**Benchtop UV curing unit for dicing tape**

**Who needs it and why**
- Chip makers and laboratories saw wafers on UV-release tape stretched over a film frame. The tape must be exposed before the chips can be picked.
- We want a lidded benchtop unit. The operator lays a frame in it tape side down, shuts the lid and presses start.
- Volume: 60 a year.

**What it must take**
- 300 mm wafer frames: bore 350, outside 400, across flats 380, 1.5 mm thick
- 200 mm wafer frames: bore 250, outside 296, across flats 276, 1.2 mm thick
- 150 mm wafer frames: bore 194, outside 228 mm
- Nothing may touch the wafer's face. Tape may sag 4 mm at most.

**Exposure**
- 200 mJ/cm² at 365 nm everywhere on a 300 mm wafer within 40 s
- Irradiance within 15% of its mean over the wafer
- Cure time settable to 600 s, purge time to 90 s
- Cures back to back through a shift, in rooms of 15 to 35 °C

**Nitrogen purge**
- House supply at 138 kPa gauge, 6.35 mm tube, push-in coupling
- Three changes of the lid space in 90 s, using 16 L/min at most
- Gas off when power fails

**Safety and handling**
- UV out before the lid's front edge has risen 3 mm, even with any one part failed
- Lid opens with under 25 N and stays open by itself
- A dropped lid must not slam
- With the lid open, a 20 N backward push at its front edge must not tip the unit

**Installation**
- Bench space 550 x 550 mm, height 280 mm, lid shut
- 13 kg at most, so that one person can place it
- 85 to 264 V AC through an IEC 60320 C14 inlet, under 1.5 A

The designer's answer:

**What the frame and the bench fix**

The 400 mm frame sets the plan. A round body of 457 mm diameter holds it with room for a seal and fixings. A separate box for the power supply would take more of the bench and need a cable between the two, so the supply, fan and valve go under the light source.

From the bench up, the stack is fan and supply, emitter board, glass, deck, lid. Shut, it is 250.5 mm high, and 501 mm deep from handle to hinge.

**Lighting 300 mm evenly from 15 mm away**

A moving strip of emitters needs few parts. But a strip 30 mm wide, swept over 324 mm, lights each point a tenth of the time, so a 32 s cure would take nearly 6 minutes. I fill the whole field instead.

There are 804 leaded 365 nm emitters on a 10.16 mm grid, out to 162 mm radius, 12 mm past the wafer. Their tips lie about 15 mm under the tape, more than one pitch, so the 60 degree beams overlap. At 8 mW each, 804 × 8 / 824 cm² gives 7.8 mW/cm² at the source. I estimate 6.9 on the tape after losses, and 6.2 at the wafer's rim: 200 / 6.2 = 32 s.

Six emitters in series drop at most 22.8 V, which suits a 24 V supply; seven would need 26.6 V. The 134 strings at 20 mA take 2.7 A, or 64 W.

**Getting the heat out**

A 92 mm fan in the floor blows at the back of the board. The board therefore stands on an open ring, 290 mm in bore, on four 143 mm posts. Air leaves through 72 holes of 8 mm, high in the rear wall. With 64 W over 0.096 m² at roughly 20 W/m²K, plus the air's own rise, I expect about 37 K in unbroken use. A thermistor is to end the cure at 75 °C.

**Carrying three frames and catching the tape**

The 300 mm frame lies on a flat aluminium deck with a 351 mm bore. A 4 mm borosilicate window, 3.0 mm below the deck's top, catches sagging tape. It is clamped between sponge gaskets to a metal stop, so screw torque does not load the glass.

The 200 mm frame lies on a loose adapter that hangs in the bore by three pegs, its top 2.8 mm above the glass. The 150 mm frame lies on the glass itself.

Locating pins all round would centre a frame but obstruct sliding it. Centred by eye, a 300 mm frame can lie over 2 mm off, which costs too much evenness, as the check shows. So two M3 cap screws stand behind it, their heads 3 mm high, 35 degrees to either side of the rear. The operator lays the frame with a flat to the front, pushes it back against both heads, and later slides it forward over a 1.5 mm step to pick it up. Smaller wafers lie well inside the lit field and are centred by eye.

**A lid that stays up and lands softly**

A strut would hold the lid at any angle, but would stand inside the purged space or outside the round body. Instead the lid swings 105 degrees on one rear pin, and its weight, then about 70 mm behind the pin, holds it against a stop.

The lid assembly weighs about 1.7 kg. Dropped from upright it brings 16.5 N × 0.22 m = 3.6 J. Stopped in the seal's 0.8 mm of squeeze, that would be over 4 kN. A bought damper takes it over 7 mm: 3.6 / 0.007 = about 510 N. It stands 32 mm ahead of the pin and works over the last 13 degrees.

The open lid pulls the unit backward. On four corner feet, a push of about 15 N at the handle would tip it. A fifth foot under the hinge raises this to (94 N × 0.198 m − 16.5 N × 0.11 m) / 0.68 m = about 25 N, or 22 N if the unit comes out 1 kg lighter.

**Dark before 3 mm**

A plunger switch could be pressed by a finger or a frame, and one switch can stick. Two Hall switches sit under the deck instead, each facing its own magnet in the lid and driving its own relay. The relay contacts lie in series in the emitters' feed, so the light goes out whatever the processor commands. I estimate release at 2.4 mm of lift.

**Metering the nitrogen**

A normally closed valve feeds a 0.9 mm orifice. Choked at 239 kPa absolute, its 0.64 mm² would ideally pass 18 L/min, and about 14 with a drilled hole's losses. Two channels under the deck lead to four holes outside the frame. Air leaves at the rear by a bleed whose path turns under the deck. The lid space is about 6.3 L.

**Making sixty a year**

Drum and lid are spun from 2 mm 5052 aluminium, which needs only a former for each and leaves no seam. It asks for generous corners, 20 mm here, and for holes cut afterwards. In steel of the same thickness the drum alone would add about 4 kg and break the mass limit.

The control pod must meet the curved wall, so it is sand-cast in A356 with 1.5 degrees of draft, and welded on. The rings, deck and hinge pieces are 6061 plate, laser-cut or milled, then anodised. Chassis and rear plate are laser-cut sheet. Bushes, pin and posts are turned.

Supply, fan, valve, damper, switches, inlet, couplings and seal are bought.

**Order of assembly**

1. Weld the pod to the drum and paint.
2. Fit fan, chassis, feet and rear plate; wire the mains.
3. Equip the body ring with damper, switches and hinge base, and bond it to the drum.
4. Fit the panel, then source plate and emitter board.
5. Clamp the window under the deck, fit the two frame stops and screw the deck down.
6. Build the lid. Its ring is bonded in a jig that holds the hinge bore, so a 0.5 mm glue line takes up the spun height.
7. Pin the hinge; test earth, interlock, gas flow and irradiance.

**Check against the brief**

- **Frames:** met. A 300 mm frame clears the shut lid by 0.6 mm, less the thickness of the tape under it.
- **Tape sag 4 mm:** met, 3.0 mm at most. Nothing touches the wafer's face.
- **Dose in 40 s:** to be tested. 32 s for a centred frame, longer at the rim of one laid off centre. This takes the emitters' rated 8 mW; how much they lose on a hot board is still to be worked out.
- **Evenness 15%:** to be tested with real frames pushed home; missed for one left over 2 mm short of its stops. I expect 10% when centred, but the limit is passed at about 2 mm off. The stops' heads stand 203 − 2.75 − 200 = 0.25 mm clear of a centred frame, so one pushed home lies 0.25 / cos 35° = 0.3 mm behind centre. Nothing yet stops a cure with a frame left short: before release the lit field must grow, or a sensor must check the frame's place.
- **Times:** to be tested, as the timer's firmware is still to be written; three digits have room for a 999 s cure and a 99 s purge.
- **Back-to-back cures at 35 °C:** to be tested. 35 + 37 = 72 °C is close to the 75 °C cut-out, so the real air flow must be worked out first, and the fan or vents enlarged if it falls short.
- **Purge:** to be tested. 14 × 1.5 / 6.3 = 3.3 changes in 90 s, at 14 L/min.
- **Gas coupling:** met, by a push-in union for 6.35 mm tube in the rear plate.
- **Gas off without power:** met, by the valve's spring.
- **UV out by 3 mm:** to be tested, also with each switch and relay stuck on in turn; 2.4 mm expected.
- **Opening force:** to be tested. About 8 N of weight and 8 N of magnet at the handle.
- **Stays open:** met, at 105 degrees.
- **Dropped lid:** missed above the last 13 degrees, where it falls freely. The landing is to be tested; 3.6 J on a 10 J damper.
- **Tipping at 20 N:** to be tested. I calculate 22 to 25 N, with the body's weight taken on its axis.
- **Bench space and height:** met, 457 x 501 x 250.5 mm. The open lid needs about 120 mm more behind the hinge.
- **Mass:** met, 11.3 kg.
- **Mains:** met; 84 W / 85 V = 1.0 A, with a power-factor-corrected supply and a C14 inlet.

Two other weak spots remain. Above 13 degrees only the hand carries a closing lid, and a dropped one can strike a forearm. Before release the hinge must get a rotary damper that brakes closing only, which the model doesn't have. It has to work against up to 16.5 N × 0.22 m = 3.6 N·m. Its size is still to be worked out, and so is a shaft that turns with the lid, as the hinge pin stands still. And a single dark string shows up only in a periodic irradiance check. The emitter board must therefore get a current check on each string, which it still lacks.

design.py (build123d, millimetres) builds the pieces and their assembly, and ends with product, the parts list, where each made piece names the folder of its shop programs. Its other words: bodies: what moves as one, the first standing still; joins: how the copies of a body hold; joints: a tree, each at 0 in the pose drawn; after: joints that move first; loose: taken away before the rest moves; stops: copies that meet at the end of a range; followers: pushed along until they touch; order: each copy with the way it comes from, and how far; show: about six seconds of the product at work; yearly: how many are made in a year; spec: the ratings, loads, sizes and flows of such a product; harnesses: wires and cables with their ends, holds and runs, cut to length. Part 1 of 2:

FILE: design.py
"""Benchtop UV curing unit for dicing tape on film frames up to 300 mm."""
from math import cos, hypot, radians, sin, sqrt, tan

from build123d import *


def polar(r, angles):
    return [(r * cos(radians(a)), r * sin(radians(a))) for a in angles]


def corners(x, y):
    return [(-x, -y), (x, -y), (x, y), (-x, y)]


CLEAR = {3: 3.4, 4: 4.5, 5: 5.5}  # clearance holes
SINK = {3: 6.8, 4: 9.0}  # countersinks for ISO 10642
G18, G18_PITCH, G18_CORE = 9.73, 0.907, 8.8  # G1/8 pipe thread
BREAK = 0.3  # on edges that a hand or the tape meets
UP = (Align.CENTER, Align.CENTER, Align.MIN)
DOWN = (Align.CENTER, Align.CENTER, Align.MAX)

# Spun shells
SHELL_R, WALL, CORNER = 221, 2, 20
FOOT_D, FOOT_H, FOOT_SEAT, SLEEVE_D, FEET = 25, 10, 5, 6, corners(130, 130)
HINGE_FOOT = (0, 188)  # carries the open lid
FLOOR_Z, LID_TOP = FOOT_H + WALL, 244.5

# Cooling: a fan on the floor blows room air at the back of the LED board; it leaves high in the rear wall
FAN_W, FAN_H, FAN_BORE, FAN_HUB, FAN_SCREWS = 92, 25, 89, 34, corners(41.25, 41.25)
VENT_D, INTAKE = 8, [at for r in (20, 30, 40) for at in polar(r, range(0, 360, 600 // r))]
VENTS = [Rot(0, 0, 90 + s * a) * Pos(SHELL_R, 0, z) * Rot(0, 90, 0)
         for s in (-1, 1) for a in range(24, 49, 3) for z in range(124, 161, 12)]

# Body ring
RIM_R, RIM_Z, RING_H, RIM_CHAMFER = 228.5, 200, 13, 1
RING_BORE_R, DRUM_GROOVE_W, DRUM_GROOVE_H = 194, 3, 5
DRUM_H = RIM_Z - RING_H + DRUM_GROOVE_H - FOOT_H
LUG_W, LUG_Y, LUG_FILLET = 74, 254, 6
SEAL_R, SEAL_CORD, SEAL_WALL, SEAL_GROOVE_W, SEAL_GROOVE_H = 222, 4, 0.5, 5, 2.6  # hollow, squeezed 20% by 33 N
REBATE_R, REBATE_H, DECK_GASKET_W, DECK_GASKET_T = 198, 1.4, 3.5, 2  # sponge, squeezed 30% to a metal stop
GAS_ANGLE, GAS_D = 48.5, 4
CHANNEL_R, CHANNEL_W, CHANNEL_H = 202, 4, 2.5
GAS_FEEDS = polar(CHANNEL_R, (0, 180))
BLEED_ANGLES, BLEED_D, BLEED_DROP = [90 + s * a for s in (-1, 1) for a in (12.5, 14, 15.5, 17, 18.5)], 2.5, 4.8
BLEEDS = [Rot(0, 0, a) * Pos(RIM_R, 0, -BLEED_DROP) * Rot(0, 90, 0) for a in BLEED_ANGLES]
BLEED_W, BLEED_H = 6, 5  # slot under the deck

# Deck: a 300 mm film frame (outside 400, bore 350) lies on it with its bore free, once the adapter is lifted out
DECK_R, DECK_BORE_R, DECK_PROUD, DECK_PLAY, DECK_SCREW_R = 212, 175.5, 1.5, 0.3, 208
GLASS_D, GLASS_T, GLASS_ROOM, LIP_T = 366, 4, 1, 2.2
GASKET_R, GASKET_W, GASKET_T, GASKET_SET = 180.4, 7, 1.2, 0.8  # sponge, squeezed by a third
CLAMP_R, CLAMP_T, CLAMP_SCREWS, CLAMP_TAP = RING_BORE_R - 1, 5, polar(188.5, range(15, 360, 30)), (5.8, 6.6)
DECK_T, DECK_Z = LIP_T + GLASS_T + 2 * GASKET_SET, RIM_Z + DECK_PROUD
LEDGE_Z = DECK_Z - DECK_T
DECK_SCREWS = polar(DECK_SCREW_R, range(45, 360, 90))
FRAME_STOPS = polar(203, (55, 125))  # M3 cap heads, 0.25 clear of a centred 300 mm frame
GAS_HOLES = corners(*polar(DECK_SCREW_R, [GAS_ANGLE])[0])

# Adapter: a 200 mm film frame (outside 296, flats 276, bore 250) lies on it, 2.8 above the glass
ADAPTER_R, ADAPTER_BORE_R, ADAPTER_T = DECK_BORE_R - 0.4, 130, 2.5
PEG_ANGLES, PEG_R, PEG_L, PEG_W, PEG_T = (30, 150, 270), 179.5, 10, 2, 1.3
PEG_NOTCH_R, PEG_NOTCH_W, PEG_NOTCH_H = 178, 4, 1.5
ADAPTER_Z = DECK_Z - PEG_NOTCH_H + PEG_T - ADAPTER_T

# Magnet catch
CHORD_Y, CATCH_Y = -196, -208.5
MAGNET, MAGNET_SLOT, SLOT_HOLE_D = (25, 6, 6), (42, 9), 8
SLOT_Y = CATCH_Y + (MAGNET[1] - MAGNET_SLOT[1]) / 2 + 0.05
SLOT_HOLES = [(s * (MAGNET_SLOT[0] - MAGNET_SLOT[1]) / 2, SLOT_Y) for s in (-1, 1)]
KEEPER, KEEPER_SEAT, KEEPER_SEAT_H = (25, 6, 8), (31, 6.2), 0.5
NOTCH_W, NOTCH_Y, NOTCH_R = 30, -201, 2.5

# Lid ring and handle
LID_RING_Z, LID_BAND_H, LID_RING_BORE_R = RIM_Z + 0.6, 6, 215
LID_BOND = 0.5  # glue line that takes up the spun height: the ring is bonded in a jig that holds the hinge bore
LID_H = LID_TOP - LID_RING_Z - LID_BAND_H - LID_BOND
LID_STEP_R, LID_STEP_H = 220, 3  # clears a 300 mm frame however it lies on the deck
SPIGOT_R, LID_RING_H = SHELL_R - WALL - 0.2, 14
RELIEF_R, RELIEF_Y = 30, 217
HANDLE_D, HANDLE_X, HANDLE_Y, HANDLE_Z, HANDLE_BEND = 8, 57, -243, 224, 12
HANDLE_ROOT_Y = -sqrt(SHELL_R**2 - HANDLE_X**2)
HANDLE_HOLES = [Pos(x, HANDLE_ROOT_Y, LID_TOP - HANDLE_Z) * Rot(90, 0, 0) for x in (-HANDLE_X, HANDLE_X)]
HANDLE_END_Y, HANDLE_TAP = HANDLE_ROOT_Y + 2, (12, 14)
HANDLE_ENDS = [Pos(x, HANDLE_END_Y) * Rot(-90, 0, 0) for x in (-HANDLE_X, HANDLE_X)]
WEDGE_D, WEDGE_BORE, WEDGE_L, WEDGE_ANGLE, WEDGE_TURN = 8, 5, 6, 15, 10  # turned to bear above and below the screw
WEDGE_Y = 0.19 - sqrt((SHELL_R - WALL)**2 - HANDLE_X**2)

# Interlock: two Hall switches under the deck, each with its own magnet in the lid ring and its own relay
# They see 28 mT with the lid shut, and let go when it has risen 2.4 mm
SWITCHES, SWITCH_D, SWITCH_L, SWITCH_TOP = [(-40, -202), (40, -202)], 5, 24, RIM_Z - 1
SWITCH_POCKET_D, SWITCH_POCKET_H = 7, 5.5
TRIGGER_D, TRIGGER_H, TRIGGER_HOLE_D, TRIGGER_Z = 5, 4, 5.1, LID_STEP_H + 0.8

# Hinge
PIN_Y, PIN_Z, OPEN = 236, 218, 105
ARM_W, ARM_T, ARM_FRONT, LEG_T, EDGE = 51, 6, 127, 12, 0.5
ARM_SCREWS = [(x, y) for x in (-12.5, 12.5) for y in (145, 183)]
LEG_SCREWS = [(x, PIN_Y) for x in (-12.5, 12.5)]
BUSH_D, BUSH_L, BUSH_FLANGE_D, BUSH_FLANGE_T = 8, 20, 11, 1
BUSH_TIGHT, BUSH_BORE = 0.08, 6.1  # the bore closes to 6.0 when pressed in
PIN_BORE, PIN_PLAY, PIN_SEAT, PIN_THREAD, PIN_THREAD_L, PIN_RELIEF, PIN_CENTRE = 6, 0.05, 3, 4, 7, (3, 2), 1.5
PIN_HEAD_D, PIN_HEAD_H, PIN_SLOT = 9, 3, (1.5, 1.2)
BASE_W, BASE_H, BASE_FRONT = ARM_W + 2 * BUSH_FLANGE_T + 0.4, 10, PIN_Y - LEG_T / 2
BASE_SCREWS = [(x, PIN_Y) for x in (-8, 8)]
CHEEK_T = 10
CHEEK = [(-6, -17.5), (18, -17.5), (18, -6), (5, 8), (-2, 8), (-6, 3)]  # y, z from the pin
CHEEK_SCREWS = [(0, -13.5), (12, -13.5)]
PIN_L = PIN_SEAT + BASE_W + CHEEK_T + 0.3
M4_TAP = (10, 12)  # depths of thread and drill in blind holes

# Damper: it catches a dropped lid (3.6 J, 125 kg at the cap) over the last 13 degrees
DAMPER_Y, DAMPER_HOLE_D, DAMPER_STROKE, DAMPER_CAP_D, DAMPER_CAP_H = 204, 13, 7, 10, 9
DAMPER_D, DAMPER_L, DAMPER_RESERVE = 10, 52, 1
STRIKER_Y, STRIKER_W, STRIKER_HEEL, PAD = 183, 12, 5, (26, 15, 2)
STRIKER_Z, STRIKER_TOP = PIN_Z - DAMPER_STROKE / 2, LID_TOP - WALL - PAD[2]  # level with the pin at half stroke, so that it hardly slides
STRIKER_L, STRIKER_H = DAMPER_Y - STRIKER_Y + STRIKER_HEEL - 0.5, STRIKER_TOP - STRIKER_Z
STRIKER = [(-7, 0), (-7, 8 - STRIKER_H), (0, -STRIKER_H), (STRIKER_L, -STRIKER_H), (STRIKER_L, 7 - STRIKER_H), (7, 0)]

# Pod and panel: x to the right, y up, z out of the pod's face
POD_Y, PANEL_Z = -228, 94
POD_W, POD_H, POD_EDGE, POD_BLEND, POD_DRAFT = 243, 94, 8, 4, 1.5
POD_DEPTH, POD_WALL, POD_FACE, POD_WINDOW, WELD_GAP = 52, 4, 5, (200, 60, 10), 0.15
PANEL_W, PANEL_H, PANEL_T, PANEL_CHAMFER, PANEL_SCREWS = 227, 76, 5, 2, corners(107, 31)
OVERLAY_W, OVERLAY_H, OVERLAY_T, OVERLAY_CLIP = 218, 68, 0.25, 11
DISPLAY, DISPLAY_AT, DISPLAY_WINDOW, DIGIT_PITCH = (38, 19, 8), (-62, 13), (40, 18, 1.2), 12.7
DISPLAY_POCKET, DISPLAY_POCKET_H = (44, 24, 3.5), 2.5
LAMP_X, KEY_Y, KEY_PITCH, KEY_D, KEY_HOLE_D, KEY_TRAVEL = -19.5, -16, 14, 11, 11.6, 0.5
KEYS = [(DISPLAY_AT[0] + k * KEY_PITCH, KEY_Y) for k in (-1, 0, 1)] + [(LAMP_X, KEY_Y)]
LAMPS, LAMP_HOLE_D = [(LAMP_X, 14), (LAMP_X, 0.5)], 3.5
BUTTON_AT, BUTTON_HOLE_D, BEZEL_D, BUTTON_L, BUTTON_TRAVEL = (84, 0), 19.2, 24, 24, 1.5  # 19 mm panel switch
TIMER_W, TIMER_H, TIMER_X, BOARD_T, SPACER_L = 158, 54, -16, 1.6, 6
TIMER_SCREWS = [(x, y) for x in (-90, -34, 58) for y in (-22, 22)]
TIMER_PLUGS = {"J1": (44, -19), "J2": (44, 19), "J3": (56, -8), "J4": (-19, 22), "J5": (56, 2)}

# UV source: a square grid of 5 mm emitters, turned by 45 degrees, in strings of six
# 365 nm, 8 mW at 20 mA (3.2 to 3.8 V) and a 60 degree beam each give 7 mW/cm2 at the tape
LED_PITCH, LED_FIELD_R, LED_STRING, LED_BOARD_Z = 10.16, 162, 6, 175  # height above the bench
LED_BOARD_R, LED_SCREWS, LED_PLUG = 175, polar(169, range(0, 360, 45)), (18, -167)
SOURCE_R, SOURCE_BORE_R, SOURCE_T, SOURCE_NOTCH = 180, 145, 3, (24, 44, 4)
STANDOFF_L, STANDOFF_D = 10, {3: 4.2, 4: 7.1}  # self-clinching
SOURCE_Z = LED_BOARD_Z - STANDOFF_L

# Electrical bay
CHASSIS_W, CHASSIS_R, CHASSIS_Z = 290, RING_BORE_R - 2, FLOOR_Z + STANDOFF_L
POSTS, POST_D, POST_L = corners(110, 120), 12, SOURCE_Z - CHASSIS_Z
TIES, TIE_SLOT, TIE_SPAN = [(60, 60), (60, -40), (45, -125)], (3, 8), 8
SUPPLY, SUPPLY_AT = (99, 179, 30), (-99, -15)
SUPPLY_SCREWS, TERMINAL_PITCH = corners(30, 39), 9.5
VALVE, VALVE_AT, VALVE_SCREWS, PORT_Z = (26, 34, 24), (95, -35), [(-9, 0), (9, 0)], 12
SEAT_Z, VALVE_LIFT = 20, 1.5
JET_AF, JET_L, JET_D, JET_BORE, JET_TAP, GAS_BAR = 14, 14, 0.9, 4, (9, 11), 1.38  # passes 14 l/min
NIPPLE_L, NIPPLE_NECK, NIPPLE_RELIEF = 7, 8.2, 2
COIL, TUBE_D, FITTING_L, TEE_H, TEE_ARM = (22, 28, 30), 6.35, 18, 16, 20
EARTH_AT, RING_EARTH_AT, NUT_H, WASHER_T = (-55, 170), (-83, 186), 3.2, 0.8  # on masked, bare metal
EARTH_STACK = [k * (WASHER_T + NUT_H) for k in range(3)]  # a toothed washer and a nut each for the stud, the mains earth and the onward lead

# Rear plate: x to the left, y up, z out of the drum
REAR_Z, REAR_H, REAR_ANGLE, REAR_WING, REAR_OPENING = 95, 120, 15, 38, (54, 100, 6)
REAR_FLAT = SHELL_R * tan(radians(REAR_ANGLE / 2))
REAR_SCREW_Y, REAR_EARTH_Y = 48, -15
INLET_Y, INLET_CUT, INLET_FLANGE, INLET_DEPTH, INLET_EAR = 22, (27.5, 47.5), (49, 58), 28, 20  # IEC 60320 C14 module
INLET_SCREWS = [(x, INLET_Y) for x in (-INLET_EAR, INLET_EAR)]
BULKHEAD_Y, BULKHEAD_HOLE_D, BULKHEAD_L = -36, 14.2, 24
MOUTH_D, MOUTH_L = TUBE_D + 0.25, 14  # quick coupling for 6.35 mm tube

PANEL = Pos(0, POD_Y, PANEL_Z) * Rot(90, 0, 0)
TIMER = PANEL * Pos(0, 0, -SPACER_L)
BUTTON = PANEL * Pos(*BUTTON_AT, PANEL_T + OVERLAY_T)
REAR = Pos(0, SHELL_R, REAR_Z) * Rot(0, 0, 180) * Rot(90, 0, 0)
REAR_SCREWS = [Rot(0, 0, a) * REAR * Pos(0, y) for a, y in corners(REAR_ANGLE, REAR_SCREW_Y)]
HINGE = Pos(0, PIN_Y, PIN_Z) * Plane.YZ.location
VALVE_IN = Pos(*VALVE_AT, CHASSIS_Z + PORT_Z) * Rot(-90, 0, 0) * Pos(0, 0, VALVE[1] / 2)
VALVE_OUT = Pos(*VALVE_AT, CHASSIS_Z + PORT_Z) * Rot(90, 0, 0) * Pos(0, 0, VALVE[1] / 2)
TEE = VALVE_OUT * Pos(0, 0, JET_L)
FLIP = Rot(0, 180, 0)
STUDS = [Pos(*EARTH_AT, FLOOR_Z), REAR * Pos(0, REAR_EARTH_Y) * FLIP]


def turned(*profile):
    """A solid of revolution about Z from (radius, z) corners."""
    with BuildPart() as p:
        with BuildSketch(Plane.XZ):
            Polygon(*profile, align=None)
        revolve()
    return p.part


def ring(inner, outer, z0, z1):
    return turned((inner, z0), (outer, z0), (outer, z1), (inner, z1))


def tapped(d, core, depths):
    """The room of a blind tapped hole, from z = 0 down."""
    thread, drill = depths
    return turned((0, 0), (0, -drill), (core / 2, -drill), (core / 2, -thread), (d / 2, -thread), (d / 2, 0))


def pan(height):
    """A spun shell that stands on z = 0, open at the top."""
    with BuildPart() as p:
        Cylinder(SHELL_R, height, align=UP)
        fillet(p.edges().sort_by(Axis.Z)[0], CORNER)
        offset(amount=-WALL, openings=p.faces().sort_by(Axis.Z)[-1])
    return p.part


def make_drum():
    with BuildPart() as p:
        with Locations((0, 0, FOOT_H)):
            add(pan(DRUM_H))
        for place, opening in ((PANEL, POD_WINDOW), (REAR, REAR_OPENING)):
            with BuildSketch(Plane(place)):
                RectangleRounded(*opening)
            extrude(amount=POD_DEPTH, both=True, mode=Mode.SUBTRACT)
        with Locations(*[Pos(*at, FLOOR_Z) for at in INTAKE], *VENTS):
            Hole(VENT_D / 2, 2 * WALL)
        with Locations(*FEET, HINGE_FOOT, *FAN_SCREWS, EARTH_AT):
            Hole(CLEAR[4] / 2)
        with Locations(*REAR_SCREWS):
            Hole(CLEAR[4] / 2, 2 * WALL)
    return p.part


def pod_box(inset, top):
    """The pod's drafted box, set in from its outside."""
    flare = 2 * POD_DEPTH * tan(radians(POD_DRAFT)) - 2 * inset
    with BuildPart() as p:
        with BuildSketch(Plane.XY.offset(-POD_DEPTH)):
            Rectangle(POD_W + flare, POD_H + flare)
        extrude(amount=POD_DEPTH + top, taper=POD_DRAFT)
        fillet(p.edges().sort_by(Axis.Z)[4:], POD_EDGE - inset)
    return p.part


def saddle(r):
    return Solid.make_cylinder(r, 2 * POD_H, Plane((0, -POD_H, POD_Y), (0, 0, -1), (0, 1, 0)))


def pod_blended():
    """The pod's outside, blended into the drum's wall."""
    with BuildPart() as p:
        add(pod_box(0, 0))
        add(saddle(SHELL_R))
        fillet(p.edges(Select.NEW).sort_by(Axis.X)[0], POD_BLEND)
    return p.part


def make_pod():
    with BuildPart() as p:
        add(pod_blended())
        add([saddle(SHELL_R + WELD_GAP), pod_box(POD_WALL, -POD_FACE)], mode=Mode.SUBTRACT)
        with BuildSketch():
            RectangleRounded(*POD_WINDOW)
            with Locations(*PANEL_SCREWS):
                Circle(3 / 2)
        extrude(amount=-POD_FACE, mode=Mode.SUBTRACT)
    return p.part


def rim_outline():
    with BuildSketch() as s:
        Circle(RIM_R)
        Rectangle(LUG_W, LUG_Y, align=(Align.CENTER, Align.MIN))
        fillet(s.vertices().group_by(Axis.Y)[-2], LUG_FILLET)
    return s.sketch


def make_body_ring():
    """Its top is z = 0. The deck covers the two nitrogen channels in its ledge; the gasket in the rebate shuts them off from the bay."""
    with BuildPart() as p:
        extrude(rim_outline(), -RING_H)
        chamfer(p.edges().group_by(Axis.Z)[-1], RIM_CHAMFER)
        chamfer(p.edges().group_by(Axis.Z)[0], BREAK)
        Hole(RING_BORE_R)
        Hole(DECK_R + DECK_PLAY, RIM_Z - LEDGE_Z)
        Hole(REBATE_R, RIM_Z - LEDGE_Z + REBATE_H)
        for r, w, z, h in ((SEAL_R, SEAL_GROOVE_W, -SEAL_GROOVE_H, SEAL_GROOVE_H),
                           (SHELL_R - WALL / 2, DRUM_GROOVE_W, -RING_H, DRUM_GROOVE_H)):
            add(ring(r - w / 2, r + w / 2, z, z + h), mode=Mode.SUBTRACT)
        with BuildSketch(Plane.XY.offset(LEDGE_Z - RIM_Z)):
            for side in (0, 180):
                SlotArc(Edge.make_circle(CHANNEL_R, start_angle=side - GAS_ANGLE, end_angle=side + GAS_ANGLE), CHANNEL_W)
            for a in (-GAS_ANGLE, GAS_ANGLE):
                with PolarLocations((CHANNEL_R + DECK_SCREW_R) / 2, 2, a):
                    SlotCenterToCenter(DECK_SCREW_R - CHANNEL_R, CHANNEL_W)
        extrude(amount=-CHANNEL_H, mode=Mode.SUBTRACT)
        with BuildSketch(Plane.XY.offset(LEDGE_Z - RIM_Z)), Locations((0, CATCH_Y)):
            SlotOverall(*KEEPER_SEAT)
        extrude(amount=-KEEPER_SEAT_H, mode=Mode.SUBTRACT)
        for d, places in ((3, DECK_SCREWS), (4, [RING_EARTH_AT]), (5, GAS_FEEDS), (SWITCH_D, SWITCHES),
                          (DAMPER_D, [(0, DAMPER_Y)]), (CLEAR[5], BASE_SCREWS)):
            with Locations(*places):
                Hole(d / 2)
        with Locations(*BLEEDS):
            Hole(BLEED_D / 2, RIM_R - DECK_R)
    return p.part


def make_deck():
    """Its top is z = 0."""
    with BuildPart() as p:
        add(ring(DECK_BORE_R, DECK_R, -DECK_T, 0))
        chamfer(p.edges().group_by(Axis.Z)[-1], BREAK)
        with Locations(*[(*at, -DECK_T) for at in SWITCHES]):
            Cylinder(SWITCH_POCKET_D / 2, SWITCH_POCKET_H, align=UP, mode=Mode.SUBTRACT)
        with Locations((0, 0, -LIP_T)):
            Cylinder(GLASS_D / 2 + GLASS_ROOM, DECK_T, align=DOWN, mode=Mode.SUBTRACT)
        with Locations((0, CHORD_Y)):
            Box(2 * DECK_R, DECK_R, DECK_PROUD, align=(Align.CENTER, Align.MAX, Align.MAX), mode=Mode.SUBTRACT)
        with Locations((0, DAMPER_Y, -DECK_T)):
            Box(2 * DECK_R, BLEED_W, BLEED_H, align=UP, mode=Mode.SUBTRACT)
        with BuildSketch():
            with Locations((0, NOTCH_Y - NOTCH_W / 2)):
                RectangleRounded(NOTCH_W, NOTCH_W, NOTCH_R)
            with Locations((0, DAMPER_Y)):
                Circle(DAMPER_HOLE_D / 2)
            with Locations(*GAS_HOLES):
                Circle(GAS_D / 2)
            with Locations(*FRAME_STOPS):
                Circle(3 / 2)
        extrude(amount=-DECK_T, mode=Mode.SUBTRACT)
        with BuildSketch():
            with PolarLocations(PEG_NOTCH_R - PEG_L / 2, len(PEG_ANGLES), PEG_ANGLES[0]):
                SlotCenterToCenter(PEG_L, PEG_NOTCH_W)
        extrude(amount=-PEG_NOTCH_H, mode=Mode.SUBTRACT)
        with Locations(*DECK_SCREWS):
            CounterSinkHole(CLEAR[3] / 2, SINK[3] / 2, counter_sink_angle=90)
        with Locations(*[Pos(*at, -DECK_T) * FLIP for at in CLAMP_SCREWS]):
            add(tapped(3, 2.5, CLAMP_TAP), mode=Mode.SUBTRACT)
    return p.part


def make_deck_gasket():
    return ring(RING_BORE_R, RING_BORE_R + DECK_GASKET_W, 0, DECK_GASKET_T)


def adapter_outline():
    with BuildSketch() as s:
        Circle(ADAPTER_R)
        with PolarLocations(PEG_R - PEG_L / 2, len(PEG_ANGLES), PEG_ANGLES[0]):
            SlotOverall(PEG_L, PEG_W)
    return s.sketch


def make_adapter():
    """Its three pegs hang it in the deck, too near the glass for a frame to slip under."""
    with BuildPart() as p:
        extrude(adapter_outline(), ADAPTER_T)
        add(ring(ADAPTER_R, DECK_R, 0, ADAPTER_T - PEG_T), mode=Mode.SUBTRACT)
        Hole(ADAPTER_BORE_R)
        chamfer(p.edges(Select.LAST).sort_by(Axis.Z)[-1], BREAK)
    return p.part


def make_window():
    with BuildPart() as p:
        Cylinder(GLASS_D / 2, GLASS_T, align=UP)
    return p.part


def make_window_gasket():
    return ring(GASKET_R - GASKET_W / 2, GASKET_R + GASKET_W / 2, 0, GASKET_T)


def make_clamp_ring():
    with BuildPart() as p:
        add(ring(DECK_BORE_R, CLAMP_R, 0, CLAMP_T))
        with Locations(*CLAMP_SCREWS):
            Hole(CLEAR[3] / 2)
    return p.part


def make_lid():
    """Built as it is spun, crown down."""
    with BuildPart() as p:
        add(pan(LID_H))
        with Locations(*ARM_SCREWS, (0, STRIKER_Y)):
            Hole(CLEAR[4] / 2)
        with Locations(*HANDLE_HOLES):
            Hole(CLEAR[4] / 2, 3 * WALL)
    return p.part


def make_lid_ring():
    """Its outer land lies on the seal, and the recess within spans the frame; the chord in front carries the magnets."""
    with BuildPart() as p:
        Cylinder(RIM_R, LID_BAND_H, align=UP)
        chamfer(p.edges().sort_by(Axis.Z)[-1], RIM_CHAMFER)
        chamfer(p.edges().sort_by(Axis.Z)[0], BREAK)
        Cylinder(SPIGOT_R, LID_RING_H, align=UP)
        Hole(LID_STEP_R, LID_STEP_H)
        with BuildSketch() as bore:
            Circle(LID_RING_BORE_R)
            split(bisect_by=Plane.ZX.offset(CHORD_Y - 1))
            fillet(bore.vertices().group_by(Axis.Y)[0], LUG_FILLET)
            with Locations((0, RELIEF_Y - RELIEF_R)):
                Circle(RELIEF_R)
        extrude(amount=LID_RING_H, mode=Mode.SUBTRACT)
        with BuildSketch(), Locations((0, SLOT_Y)):
            SlotOverall(*MAGNET_SLOT)
        extrude(amount=LID_STEP_H + MAGNET[2], mode=Mode.SUBTRACT)
        with Locations(*SLOT_HOLES):
            Hole(SLOT_HOLE_D / 2)
        with Locations(*[(*at, LID_RING_H) for at in SWITCHES]):
            Hole(TRIGGER_HOLE_D / 2, LID_RING_H - TRIGGER_Z)
    return p.part


def make_handle():
    """Its origin lies on the lid's axis; the ends are coped to the lid's wall."""
    with BuildPart() as p:
        with BuildLine() as path:
            FilletPolyline((-HANDLE_X, HANDLE_END_Y), (-HANDLE_X, HANDLE_Y), (HANDLE_X, HANDLE_Y), (HANDLE_X, HANDLE_END_Y), radius=HANDLE_BEND)
        with BuildSketch(Plane(path.line @ 0, z_dir=path.line % 0)):
            Circle(HANDLE_D / 2)
        sweep()
        with Locations(*HANDLE_ENDS):
            add(tapped(4, 3.3, HANDLE_TAP), mode=Mode.SUBTRACT)
        Hole(SHELL_R)
    return p.part


def make_bevel_spacer():
    with BuildPart() as p:
        add(ring(WEDGE_BORE / 2, WEDGE_D / 2, -WEDGE_L, WEDGE_L))
        split(bisect_by=Plane.XY.rotated((0, -WEDGE_ANGLE, 0)))
    return p.part


def make_hinge_plate():
    with BuildPart() as p:
        with Locations((0, ARM_FRONT)):
            Box(ARM_W, PIN_Y + LEG_T / 2 - ARM_FRONT, ARM_T, align=(Align.CENTER, Align.MIN, Align.MIN))
        fillet(p.edges().filter_by(Axis.Z), 2 * EDGE)
        chamfer(p.edges().group_by(Axis.Z)[-1], EDGE)
        with Locations(*ARM_SCREWS):
            Hole(4 / 2)
        with Locations(*[(*at, ARM_T) for at in (*LEG_SCREWS, (0, STRIKER_Y))]):
            CounterSinkHole(CLEAR[4] / 2, SINK[4] / 2, counter_sink_angle=90)
    return p.part


def make_hinge_leg():
    """Leg, base and cheeks are built round the pin: x to the rear, y up, z along the pin."""
    with BuildPart() as p:
        with BuildSketch():
            Rectangle(LEG_T, LID_TOP - PIN_Z, align=(Align.CENTER, Align.MIN))
            Circle(LEG_T / 2)
        extrude(amount=ARM_W / 2, both=True)
        Hole(BUSH_D / 2)
        with Locations(*[Pos(0, LID_TOP - PIN_Z, x) * Rot(-90, 0, 0) for x, _ in LEG_SCREWS]):
            add(tapped(4, 3.3, M4_TAP), mode=Mode.SUBTRACT)
    return p.part


def make_hinge_base():
    """The open lid's leg lies on the slope at its back."""
    with BuildPart() as p:
        with Locations((BASE_FRONT - PIN_Y, RIM_Z - PIN_Z)):
            Box(LUG_Y - BASE_FRONT, BASE_H, BASE_W, align=(Align.MIN, Align.MIN, Align.CENTER))
        split(bisect_by=Plane.YZ.rotated((0, 0, -OPEN)).offset(LEG_T / 2))
        with Locations(*[Pos(*at) * side * Pos(0, 0, BASE_W / 2) for at in CHEEK_SCREWS for side in (Pos(), FLIP)]):
            add(tapped(4, 3.3, M4_TAP), mode=Mode.SUBTRACT)
        with Locations(*[Pos(y - PIN_Y, 0, x) * Rot(90, 0, 0) for x, y in BASE_SCREWS]):
            Hole(5 / 2)
    return p.part


def make_cheek(bore=PIN_BORE):
    with BuildPart() as p:
        with BuildSketch():
            Polygon(*CHEEK, align=None)
        extrude(amount=CHEEK_T)
        Hole(bore / 2)
        with Locations(*CHEEK_SCREWS):
            Hole(CLEAR[4] / 2)
    return p.part


def make_tapped_cheek():
    """The pin's shank bears in the counterbore, so that its thread only keeps it in."""
    with BuildPart() as p:
        add(make_cheek(PIN_THREAD))
        with Locations((0, 0, CHEEK_T)):
            Hole(PIN_BORE / 2, PIN_SEAT)
    return p.part


def make_hinge_pin():
    """A shoulder screw: the shoulder, at z = 0, seats in the tapped cheek."""
    r, head, (neck, relief), top = (PIN_BORE - PIN_PLAY) / 2, PIN_HEAD_D / 2, PIN_RELIEF, PIN_L + PIN_HEAD_H
    tip = PIN_THREAD / 2
    with BuildPart() as p:
        add(turned((0, -PIN_THREAD_L), (tip - EDGE, -PIN_THREAD_L), (tip, EDGE - PIN_THREAD_L), (tip, -relief), (neck / 2, -relief),
                   (neck / 2, 0), (r - EDGE, 0), (r, EDGE), (r, PIN_L), (head, PIN_L), (head, top - EDGE), (head - EDGE, top), (0, top)))
        with Locations((0, 0, -PIN_THREAD_L)):
            Cone(PIN_CENTRE * tan(radians(30)), 0, PIN_CENTRE, align=UP, mode=Mode.SUBTRACT)
        with Locations((0, 0, top)):
            Box(PIN_HEAD_D, *PIN_SLOT, align=DOWN, mode=Mode.SUBTRACT)
    return p.part


def make_bush():
    bore, r, flange = BUSH_BORE / 2, (BUSH_D + BUSH_TIGHT) / 2, BUSH_FLANGE_D / 2
    return turned((bore, -BUSH_FLANGE_T), (flange, -BUSH_FLANGE_T), (flange, 0), (r, 0), (r, BUSH_L - 1), (r - 0.3, BUSH_L), (bore, BUSH_L))


def make_striker():
    """Its round heel bears on the middle of the damper's flat cap, and so pushes along the rod at every angle."""
    with BuildPart() as p:
        with BuildSketch() as s:
            Polygon(*STRIKER, align=None)
            fillet(s.vertices().group_by(Axis.Y)[0].sort_by(Axis.X)[-1], STRIKER_HEEL)
        extrude(amount=STRIKER_W / 2, both=True)
        add(tapped(4, 3.3, M4_TAP), rotation=(-90, 0, 0), mode=Mode.SUBTRACT)
    return p.part


def make_striker_pad():
    with BuildPart() as p:
        with BuildSketch():
            SlotOverall(*PAD[:2], rotation=90)
        extrude(amount=PAD[2])
        Hole(CLEAR[4] / 2)
    return p.part


def block(size):
    with BuildPart() as p:
        Box(*size, align=UP)
    return p.part


def make_keeper():
    return block(KEEPER)


def panel_openings():
    with BuildSketch() as s:
        with Locations(DISPLAY_AT):
            RectangleRounded(*DISPLAY_WINDOW)
        for d, places in ((KEY_HOLE_D, KEYS), (LAMP_HOLE_D, LAMPS), (BUTTON_HOLE_D, [BUTTON_AT])):
            with Locations(*places):
                Circle(d / 2)
    return s.sketch


def make_panel():
    with BuildPart() as p:
        Box(PANEL_W, PANEL_H, PANEL_T, align=UP)
        chamfer(p.edges().group_by(Axis.Z)[-1], PANEL_CHAMFER)
        extrude(panel_openings(), PANEL_T, mode=Mode.SUBTRACT)
        with BuildSketch(), Locations(DISPLAY_AT):
            RectangleRounded(*DISPLAY_POCKET)
        extrude(amount=DISPLAY_POCKET_H, mode=Mode.SUBTRACT)
        for d, places in ((CLEAR[3], PANEL_SCREWS), (3, TIMER_SCREWS)):
            with Locations(*places):
                Hole(d / 2)
    return p.part


def make_overlay():
    with BuildPart() as p:
        with BuildSketch() as s:
            Rectangle(OVERLAY_W, OVERLAY_H)
            chamfer(s.vertices(), OVERLAY_CLIP)
            add(panel_openings(), mode=Mode.SUBTRACT)
        extrude(amount=OVERLAY_T)
    return p.part


def make_timer_board():
    with BuildPart() as p:
        with BuildSketch(), Locations((TIMER_X, 0)):
            RectangleRounded(TIMER_W, TIMER_H, 4)
        extrude(amount=BOARD_T)
        with Locations(*TIMER_SCREWS):
            Hole(3.2 / 2)
    return p.part


def make_led_board():
    with BuildPart() as p:
        Cylinder(LED_BOARD_R, BOARD_T, align=UP)
        with Locations(*LED_SCREWS):
            Hole(3.2 / 2)
    return p.part


def emitters():
    """Their places on the LED board, row by row, to and fro."""
    steps = [(k + 0.5) * LED_PITCH for k in range(-16, 16)]
    return [[((u - v) / sqrt(2), (u + v) / sqrt(2)) for u in steps[::(-1)**row] if hypot(u, v) < LED_FIELD_R] for row, v in enumerate(steps)]


def make_source_plate():
    """Open in the middle, so that the fan's air reaches the board."""
    with BuildPart() as p:
        with BuildSketch():
            Circle(SOURCE_R)
            Circle(SOURCE_BORE_R, mode=Mode.SUBTRACT)
            with Locations((LED_PLUG[0], -SOURCE_R)):
                RectangleRounded(*SOURCE_NOTCH, mode=Mode.SUBTRACT)
        extrude(amount=SOURCE_T)
        for d, places in ((STANDOFF_D[3], LED_SCREWS), (CLEAR[4], POSTS)):
            with Locations(*places):
                Hole(d / 2)
    return p.part


def make_post():
    with BuildPart() as p:
        Cylinder(POST_D / 2, POST_L, align=UP)
        chamfer(p.edges().filter_by(GeomType.CIRCLE), EDGE)
        with Locations(Pos(0, 0, POST_L), FLIP):
            add(tapped(4, 3.3, M4_TAP), mode=Mode.SUBTRACT)
    return p.part


UNIT_SCREWS = [(x + u, y + v) for (x, y), holes in ((SUPPLY_AT, SUPPLY_SCREWS), (VALVE_AT, VALVE_SCREWS)) for u, v in holes]


def make_chassis():
    with BuildPart() as p:
        with BuildSketch():
            Rectangle(CHASSIS_W, CHASSIS_W)
            Circle(CHASSIS_R, mode=Mode.INTERSECT)
            RectangleRounded(FAN_W + 3, FAN_W + 3, 5, mode=Mode.SUBTRACT)
            with Locations(*TIES), GridLocations(TIE_SPAN, 0, 2, 1):
                SlotOverall(*TIE_SLOT[::-1], rotation=90, mode=Mode.SUBTRACT)
        extrude(amount=WALL)
        for d, places in ((STANDOFF_D[4], FEET), (CLEAR[4], POSTS), (CLEAR[3], UNIT_SCREWS)):
            with Locations(*places):
                Hole(d / 2)
    return p.part


def rear_openings():
    with BuildSketch() as s:
        with Locations((0, INLET_Y)):
            RectangleRounded(*INLET_CUT, 1)
        for d, places in ((CLEAR[3], INLET_SCREWS), (CLEAR[4], [(0, REAR_EARTH_Y)]), (BULKHEAD_HOLE_D, [(0, BULKHEAD_Y)])):
            with Locations(*places):
                Circle(d / 2)
    return s.sketch


def make_rear_plate():
    """Flat in the middle; each wing touches the drum along its screws."""
    (x, z), = polar(REAR_WING, [-REAR_ANGLE])
    with BuildPart() as p:
        with BuildSketch(Plane.XZ):
            with BuildLine():
                FilletPolyline((-REAR_FLAT - x, z), (-REAR_FLAT, 0), (REAR_FLAT, 0), (REAR_FLAT + x, z), radius=WALL)
                offset(amount=WALL, side=Side.LEFT)
            make_face()
        extrude(amount=REAR_H / 2, both=True)
        extrude(rear_openings(), WALL, mode=Mode.SUBTRACT)
        with Locations(*[REAR.inverse() * at for at in REAR_SCREWS]):
            Hole(CLEAR[4] / 2)
    return p.part


def make_restrictor():
    """G1/8 nipple whose orifice meters the nitrogen."""
    r, neck, bore = G18 / 2, NIPPLE_NECK / 2, JET_BORE / 2
    with BuildPart() as p:
        add(nut(JET_D, JET_AF, JET_L))
        add(turned((bore, -NIPPLE_L), (neck, -NIPPLE_L), (r, r - neck - NIPPLE_L), (r, -NIPPLE_RELIEF), (neck, -NIPPLE_RELIEF), (neck, 0), (bore, 0)))
        with Locations((0, 0, JET_L)):
            add(tapped(G18, G18_CORE, JET_TAP), mode=Mode.SUBTRACT)
    return p.part


# Bought parts, to their outside sizes; teeth, terminals, collets and springs are left out
def screw(kind, d, length):
    across, high = {"cap": (1.5 * d + 1, d), "button": (1.9 * d, 0.55 * d), "pan": (2.4 * d - 1.6, 0.78 * d), "sunk": (2.24 * d, 0)}[kind]
    with BuildPart() as p:
        if kind == "sunk":
            Cone(d / 2, across / 2, (across - d) / 2, align=DOWN)
        else:
            Cylinder(across / 2, high, align=UP)
            fillet(p.edges().sort_by(Axis.Z)[-1], high * (0.1 if kind == "cap" else 0.7))
        Cylinder(d / 2, length, align=DOWN)
        with BuildSketch(Plane.XY.offset(high)):
            if kind == "pan":
                Rectangle(d, d / 4)
                Rectangle(d / 4, d)
            else:
                RegularPolygon(0.37 * d, 6)
        extrude(amount=-0.4 * d, mode=Mode.SUBTRACT)
    return p.part


def nut(d, flats, high):
    with BuildPart() as p:
        with BuildSketch():
            RegularPolygon(flats / 2, 6, major_radius=False)
        extrude(amount=high)
        Hole(d / 2)
    return p.part


def make_fitting(thread, length, bore):
    with BuildPart() as p:
        add([nut(bore, 12, 8), ring(bore / 2, thread / 2, -length, 0), ring(bore / 2, 5.5, 8, FITTING_L)])
    return p.part


def make_tee():
    with BuildPart() as p:
        add([nut(4, 12, 6), ring(2, G18 / 2, -6, TEE_H)])
        with Locations(Pos(0, 0, TEE_H) * Rot(0, 90, 0)):
            Cylinder(6, 2 * TEE_ARM)
            Hole(2.1)
        Hole(2, TEE_H)
    return p.part


def make_bulkhead():
    with BuildPart() as p:
        add([nut(MOUTH_D, 17, 5), ring(2.1, 7, -BULKHEAD_L, 0), ring(MOUTH_D / 2, 5.5, 5, MOUTH_L)])
    return p.part


def make_valve():
    with BuildPart() as p:
        Box(*VALVE, align=UP)
        with Locations((0, 0, VALVE[2])):
            Box(*COIL, align=UP)
        for way, reach in ((1, 3.5), (-1, 0)):  # the inlet opens beside the seat, the outlet under it
            with Locations(Pos(0, way * VALVE[1] / 2, PORT_Z) * Rot(-90 * way, 0, 0)):
                add(tapped(G18, 4, (9, VALVE[1] / 2 - reach + 1)), mode=Mode.SUBTRACT)
            with Locations((0, reach, PORT_Z)):
                Cylinder(1.25, SEAT_Z - PORT_Z, align=UP, mode=Mode.SUBTRACT)
        with Locations((0, 0, SEAT_Z)):
            add(turned((0, 0), (6, 0), (6, 3), (2.05, 3), (2.05, 21.5), (0, 21.5)), mode=Mode.SUBTRACT)
        with Locations(*VALVE_SCREWS):
            Hole(3 / 2, 6)
    return p.part


def make_supply():
    with BuildPart() as p:
        Box(*SUPPLY, align=UP)
        with Locations((0, SUPPLY[1] / 2, SUPPLY[2])):
            Box(7 * TERMINAL_PITCH, 24, SUPPLY[2], mode=Mode.SUBTRACT)  # terminal bay
        with Locations(*SUPPLY_SCREWS):
            Hole(3 / 2, 5)
    return p.part


def make_fan():
    with BuildPart() as p:
        with BuildSketch():
            RectangleRounded(FAN_W, FAN_W, 5)
            Circle(FAN_BORE / 2, mode=Mode.SUBTRACT)
        extrude(amount=FAN_H)
        with BuildSketch(Plane.XY.offset(FAN_H)):  # struts and motor seat
            Rectangle(FAN_W, 4)
            Rectangle(4, FAN_W)
            Circle(FAN_HUB / 2)
        extrude(amount=-3)
        Hole(3.1 / 2)
        with Locations(*FAN_SCREWS):
            Hole(CLEAR[4] / 2)
    return p.part


def make_fan_rotor():
    with BuildPart() as p:
        add(turned((0, 3), (FAN_HUB / 2, 3), (FAN_HUB / 2, FAN_H - 3.2), (1.5, FAN_H - 3.2), (1.5, FAN_H), (0, FAN_H)))
        with Locations((0, 0, FAN_H / 2)), PolarLocations(28, 7):
            Box(29, 18, 1.2, rotation=(-40, 0, 0))
    return p.part


def make_inlet():
    with BuildPart() as p:
        with BuildSketch():
            RectangleRounded(*INLET_FLANGE, 4)
        extrude(amount=3)
        with BuildSketch():
            RectangleRounded(INLET_CUT[0] - 0.5, INLET_CUT[1] - 0.5, 1)
        extrude(amount=-INLET_DEPTH)
        with BuildSketch(Plane.XY.offset(3)) as mouth, Locations((0, -13)):
            Rectangle(24.5, 16.5)
            chamfer(mouth.vertices().group_by(Axis.Y)[-1], 4.5)
        extrude(amount=-17, mode=Mode.SUBTRACT)
        with Locations((-7, -15, -14), (7, -15, -14), (0, -11, -14)):
            Box(2, 4, 15, align=UP)  # pins
        for y, high, proud in ((2, 8, 1), (15, 12, 4)):  # fuse drawer and rocker
            with Locations((0, y, 3)):
                Box(20, high, proud, align=UP)
        with Locations((-INLET_EAR, 0), (INLET_EAR, 0)):
            Hole(CLEAR[3] / 2)
    return p.part


def make_display():
    with BuildPart() as p:
        Box(*DISPLAY, align=UP)
        with BuildSketch(Plane.XY.offset(DISPLAY[2])), GridLocations(DIGIT_PITCH, 0, 3, 1):
            lean = tan(radians(8))
            with Locations(*[(y * lean, y) for y in (-6.5, 0, 6.5)]):
                SlotOverall(5.2, 1.2)
            with Locations(*[(x + y * lean, y) for x, y in corners(3.3, 3.25)]):
                SlotOverall(5.2, 1.2, rotation=82)
        extrude(amount=-0.3, mode=Mode.SUBTRACT)
    return p.part


if __name__ == "__main__":
    gasket, bush, post, wedge = make_window_gasket(), make_bush(), make_post(), make_bevel_spacer()
    foot = turned((5, 0), (FOOT_D / 2 - 2, 0), (FOOT_D / 2, FOOT_H), (SLEEVE_D / 2, FOOT_H), (SLEEVE_D / 2, FOOT_SEAT), (5, FOOT_SEAT))
    standoff = {d: ring(d / 2, across / 2, 0, STANDOFF_L) for d, across in STANDOFF_D.items()}
    spacer, washer, nut4 = ring(1.6, 3, 0, SPACER_L), ring(2.15, 4, 0, WASHER_T), nut(4, 7, NUT_H)
    lock3, lock4 = nut(3, 5.5, 2.4) + ring(1.5, 2.6, 2.4, 4), nut4 + ring(2, 3.3, NUT_H, 5)
    key_switch = block((12, 12, 3.5)) - Pos(0, 0, 1.5) * Cylinder(3.05, 2, align=UP)
    key = turned((0, 1.5 + KEY_TRAVEL), (3, 1.5 + KEY_TRAVEL), (3, 5), (KEY_D / 2, 5), (KEY_D / 2, 11.3), (KEY_D / 2 - 0.5, 11.8), (0, 11.8))
    lamp = turned((0, 0), (2, 0), (2, 5.5), (1.5, 5.5), (1.5, 9), (0, 9)) + Pos(0, 0, 9) * Sphere(1.5)
    bezel = turned((0, -BUTTON_L), (9.5, -BUTTON_L), (9.5, 0), (BEZEL_D / 2, 0), (BEZEL_D / 2, 0.4), (9, 2), (8, 2), (8, 1), (6.55, 1), (6.55, -6), (0, -6))
    button = turned((0, BUTTON_TRAVEL - 6), (6.5, BUTTON_TRAVEL - 6), (6.5, 1.7), (6.2, 2), (0, 2))
    damper = turned((0, -DAMPER_L), (DAMPER_D / 2, -DAMPER_L), (DAMPER_D / 2, 0), (1.55, 0), (1.55, -16), (0, -16))
    plunger = turned((0, -28), (1.5, -28), (1.5, -DAMPER_CAP_H), (DAMPER_CAP_D / 2, -DAMPER_CAP_H), (DAMPER_CAP_D / 2, -1), (DAMPER_CAP_D / 2 - 1, 0), (0, 0))
    seal = Torus(SEAL_R, SEAL_CORD / 2) - Torus(SEAL_R, SEAL_CORD / 2 - SEAL_WALL)
    feet, underside = [*FEET, HINGE_FOOT], RIM_Z - RING_H
    assembly = Compound(children=[
        Pos() * make_drum(),  # Drum-1
        PANEL * make_pod(),  # Pod-1
        *[Pos(at) * foot for at in feet],  # Foot
        *[Pos(at) * ring(2.1, SLEEVE_D / 2, FOOT_SEAT, FOOT_H) for at in feet],  # Foot sleeve
        *[Pos(*at, FOOT_SEAT) * FLIP * screw("pan", 4, 16) for at in feet],  # Foot screw
        Pos(*HINGE_FOOT, FLOOR_Z) * lock4,  # Foot nut-1
        Pos(0, 0, FLOOR_Z) * make_fan(),  # Fan-1
        Pos(0, 0, FLOOR_Z) * make_fan_rotor(),  # Fan rotor-1
        *[Pos(*at, FOOT_H) * FLIP * screw("pan", 4, 35) for at in FAN_SCREWS],  # Fan screw
        *[Pos(*at, FLOOR_Z + FAN_H) * lock4 for at in FAN_SCREWS],  # Fan nut
        Pos(0, 0, CHASSIS_Z - WALL) * make_chassis(),  # Chassis-1
        *[Pos(*at, CHASSIS_Z) * FLIP * standoff[4] for at in FEET],  # Chassis standoff
        *[Pos(*at, CHASSIS_Z) * post for at in POSTS],  # Post
        *[Pos(*at, CHASSIS_Z - WALL) * FLIP * screw("button", 4, 10) for at in POSTS],  # Post screw
        *[Pos(*at, SOURCE_Z + SOURCE_T) * screw("button", 4, 10) for at in POSTS],  # Post screw
        Pos(*SUPPLY_AT, CHASSIS_Z) * make_supply(),  # Power supply-1
        Pos(*VALVE_AT, CHASSIS_Z) * make_valve(),  # Solenoid valve-1
        Pos(*VALVE_AT, CHASSIS_Z + SEAT_Z) * Cylinder(2, 20, align=UP),  # Valve plunger-1
        *[Pos(*at, CHASSIS_Z - WALL) * FLIP * screw("pan", 3, 6) for at in UNIT_SCREWS],  # Unit screw
        VALVE_IN * make_fitting(G18, 6, 4),  # Valve fitting-1
        VALVE_OUT * make_restrictor(),  # Restrictor-1
        TEE * make_tee(),  # Tee fitting-1
        *[at * Pos(0, 0, -WALL) * FLIP * screw("pan", 4, 20) for at in STUDS],  # Earth stud
        *[at * Pos(0, 0, z + WASHER_T) * nut4 for at in STUDS for z in EARTH_STACK],  # Earth nut
        *[at * Pos(0, 0, z) * washer for at in STUDS for z in EARTH_STACK],  # Earth washer
        REAR * make_rear_plate(),  # Rear plate-1
        *[at * Pos(0, 0, WALL) * screw("button", 4, 10) for at in REAR_SCREWS],  # Rear screw
        *[at * Pos(0, 0, -WALL - 0.03) * FLIP * lock4 for at in REAR_SCREWS],  # Rear nut
        REAR * Pos(0, INLET_Y, WALL) * make_inlet(),  # Mains inlet-1
        *[REAR * Pos(*at, WALL + 3) * screw("pan", 3, 10) for at in INLET_SCREWS],  # Inlet screw
        *[REAR * Pos(at) * FLIP * lock3 for at in INLET_SCREWS],  # Inlet nut
        REAR * Pos(0, BULKHEAD_Y, WALL) * make_bulkhead(),  # Gas bulkhead-1
        REAR * Pos(0, BULKHEAD_Y) * FLIP * nut(14, 17, 4),  # Bulkhead nut-1
        Pos(0, 0, RIM_Z) * make_body_ring(),  # Body ring-1
        *[Pos(*at, underside) * FLIP * make_fitting(5, 4, 2.5) for at in GAS_FEEDS],  # Ring fitting
        Pos(0, 0, RIM_Z - SEAL_GROOVE_H + SEAL_CORD / 2) * seal,  # Lid seal-1

        Pos(0, CATCH_Y, LEDGE_Z - KEEPER_SEAT_H) * make_keeper(),  # Keeper-1
        *[Pos(*at, SWITCH_TOP) * Cylinder(SWITCH_D / 2, SWITCH_L, align=DOWN) for at in SWITCHES],  # Interlock switch
        *[Pos(*at, underside) * FLIP * nut(SWITCH_D, 8, 2.5) for at in SWITCHES],  # Interlock nut
        Pos(*RING_EARTH_AT, underside) * FLIP * washer,  # Earth washer-7
        Pos(*RING_EARTH_AT, underside - WASHER_T) * FLIP * screw("pan", 4, 6),  # Earth screw-1
        Pos(0, DAMPER_Y, RIM_Z) * damper,  # Damper-1
        Pos(0, DAMPER_Y, STRIKER_Z) * plunger,  # Damper plunger-1
        Pos(0, DAMPER_Y, underside) * FLIP * nut(DAMPER_D, 16, 5),  # Damper nut-1
        PANEL * make_panel(),  # Panel-1
        PANEL * Pos(0, 0, PANEL_T) * make_overlay(),  # Overlay-1
        *[PANEL * Pos(*at, PANEL_T) * screw("pan", 3, 10) for at in PANEL_SCREWS],  # Panel screw
        TIMER * Pos(0, 0, -BOARD_T) * make_timer_board(),  # Timer board-1
        *[TIMER * Pos(at) * spacer for at in TIMER_SCREWS],  # Timer spacer
        *[TIMER * Pos(*at, -BOARD_T) * FLIP * screw("pan", 3, 12) for at in TIMER_SCREWS],  # Timer screw
        TIMER * Pos(DISPLAY_AT) * make_display(),  # Display-1
        *[TIMER * Pos(at) * key_switch for at in KEYS],  # Key switch
        *[TIMER * Pos(at) * key for at in KEYS],  # Key
        *[TIMER * Pos(at) * lamp for at in LAMPS],  # Indicator LED
        BUTTON * bezel,  # Start switch-1
        BUTTON * button,  # Start button-1
        PANEL * Pos(BUTTON_AT) * FLIP * nut(19, 22, 3),  # Start nut-1
        Pos(0, 0, SOURCE_Z) * make_source_plate(),  # Source plate-1
        *[Pos(*at, SOURCE_Z) * standoff[3] for at in LED_SCREWS],  # Board standoff
        Pos(0, 0, LED_BOARD_Z) * make_led_board(),  # LED board-1
        *[Pos(*at, LED_BOARD_Z + BOARD_T) * screw("pan", 3, 6) for at in LED_SCREWS],  # Board screw
        Pos(0, 0, LEDGE_Z - REBATE_H) * make_deck_gasket(),  # Deck gasket-1
        Pos(0, 0, DECK_Z) * make_deck(),  # Deck-1
        *[Pos(*at, DECK_Z) * screw("sunk", 3, 12) for at in DECK_SCREWS],  # Deck screw
        *[Pos(*at, DECK_Z) * screw("cap", 3, 6) for at in FRAME_STOPS],  # Stop screw
        Pos(0, 0, LEDGE_Z + GASKET_SET) * make_window(),  # Window-1
        *[Pos(0, 0, LEDGE_Z + GASKET_SET + z) * gasket for z in (GLASS_T, -GASKET_T)],  # Window gasket
        Pos(0, 0, LEDGE_Z - CLAMP_T) * make_clamp_ring(),  # Clamp ring-1
        *[Pos(*at, LEDGE_Z - CLAMP_T) * FLIP * screw("cap", 3, 10) for at in CLAMP_SCREWS],  # Clamp screw
        Pos(0, 0, ADAPTER_Z) * make_adapter(),  # Adapter-1
        HINGE * make_hinge_base(),  # Hinge base-1
        *[Pos(*at, underside) * FLIP * screw("cap", 5, 20) for at in BASE_SCREWS],  # Base screw
        HINGE * Pos(0, 0, BASE_W / 2) * make_cheek(),  # Cheek-1
        HINGE * Pos(0, 0, -BASE_W / 2 - CHEEK_T) * make_tapped_cheek(),  # Tapped cheek-1
        *[HINGE * Pos(at) * side * Pos(0, 0, BASE_W / 2 + CHEEK_T) * screw("button", 4, 16) for side in (Pos(), FLIP) for at in CHEEK_SCREWS],  # Cheek screw
        HINGE * Pos(0, 0, -BASE_W / 2 - PIN_SEAT) * make_hinge_pin(),  # Hinge pin-1
        HINGE * make_hinge_leg(),  # Hinge leg-1
        *[HINGE * side * Pos(0, 0, -ARM_W / 2) * bush for side in (Pos(), FLIP)],  # Bush
        Pos(0, 0, LID_TOP) * make_hinge_plate(),  # Hinge plate-1
        *[Pos(*at, LID_TOP + ARM_T) * screw("sunk", 4, 14) for at in LEG_SCREWS],  # Leg screw
        Pos(0, 0, LID_TOP) * FLIP * make_lid(),  # Lid-1
        *[Pos(*at, LID_TOP - WALL) * FLIP * screw("button", 4, 8) for at in ARM_SCREWS],  # Lid screw
        Pos(0, STRIKER_Y, STRIKER_TOP) * make_striker_pad(),  # Striker pad-1
        Pos(0, STRIKER_Y, STRIKER_TOP) * Plane.YZ.location * make_striker(),  # Striker-1
        Pos(0, STRIKER_Y, LID_TOP + ARM_T) * screw("sunk", 4, 16),  # Striker screw-1
        Pos(0, 0, LID_RING_Z) * make_lid_ring(),  # Lid ring-1
        Pos(0, CATCH_Y, LID_RING_Z + LID_STEP_H) * block(MAGNET),  # Magnet-1
        *[Pos(*at, LID_RING_Z + TRIGGER_Z) * Cylinder(TRIGGER_D / 2, TRIGGER_H, align=UP) for at in SWITCHES],  # Interlock magnet
        Pos(0, 0, HANDLE_Z) * make_handle(),  # Handle-1
        *[Pos(x, WEDGE_Y, HANDLE_Z) * Rot(-90, 0, turn) * wedge for x, turn in ((-HANDLE_X, 180 + WEDGE_TURN), (HANDLE_X, -WEDGE_TURN))],  # Bevel spacer
        *[Pos(x, WEDGE_Y + WEDGE_L, HANDLE_Z) * Rot(-90, 0, 0) * screw("cap", 4, 16) for x in (-HANDLE_X, HANDLE_X)],  # Handle screw
    ])


def copies(name, last, first=1):
    return [f"{name}-{k}" for k in range(first, last + 1)]


def put(names, way=None, travel=40):
    return {"put": [names] if isinstance(names, str) else names, **({"from": way, "travel": travel} if way else {})}


def thread(d, pitch, start, end, male=True):
    ends = [at if isinstance(at, tuple) else (0, 0, at) for at in (start, end)]
    return {"male": male, "d": d, "pitch": pitch, "from": ends[0], "to": ends[1]}


def unit(name, finish, material, grams, *threads):
    return {"bought": name, "finish": finish, "material": material, "grams": grams, **({"threads": threads} if threads else {})}


def spot(place, *at):
    return tuple((place * Pos(*at)).position)


ABOVE, BELOW, FRONT, BACK, LEFT, RIGHT = (0, 0, 1), (0, 0, -1), (0, -1, 0), (0, 1, 0), (-1, 0, 0), (1, 0, 0)
SHEET, PLATE, CREAM, SATIN = "aluminium 5052-H32", "aluminium 6061-T6", "#ddd3bc paint", "anodised aluminium"
MADE = {
    "Drum": (SHEET, CREAM), "Pod": ("aluminium A356", CREAM), "Lid": (SHEET, CREAM), "Panel": (PLATE, CREAM),
    **dict.fromkeys(("Body ring", "Lid ring", "Deck", "Adapter", "Clamp ring", "Hinge plate", "Hinge leg", "Hinge base",
                     "Cheek", "Tapped cheek", "Striker"), (PLATE, SATIN)),
    **dict.fromkeys(("Chassis", "Source plate", "Rear plate", "Striker pad"), (SHEET, "aluminium")),
    "Handle": ("aluminium 6063-T6", SATIN), "Post": (PLATE, "aluminium"), "Bevel spacer": (PLATE, "aluminium"),
    "Hinge pin": ("stainless steel 303", "stainless steel"), "Keeper": ("stainless steel 430", "stainless steel"),
    "Bush": ("acetal (POM)", "black plastic"), "Restrictor": ("brass C360", "brass"), "Overlay": ("PC", "#74add1 plastic"),
    "Window": ("borosilicate glass 3.3", "clear"),
    **dict.fromkeys(("Window gasket", "Deck gasket"), ("foam", "black rubber")),  # closed-cell EPDM sponge
    "Timer board": ("FR4", "green"),  # without the firmware that its processor needs
    "LED board": ("FR4", "green")}
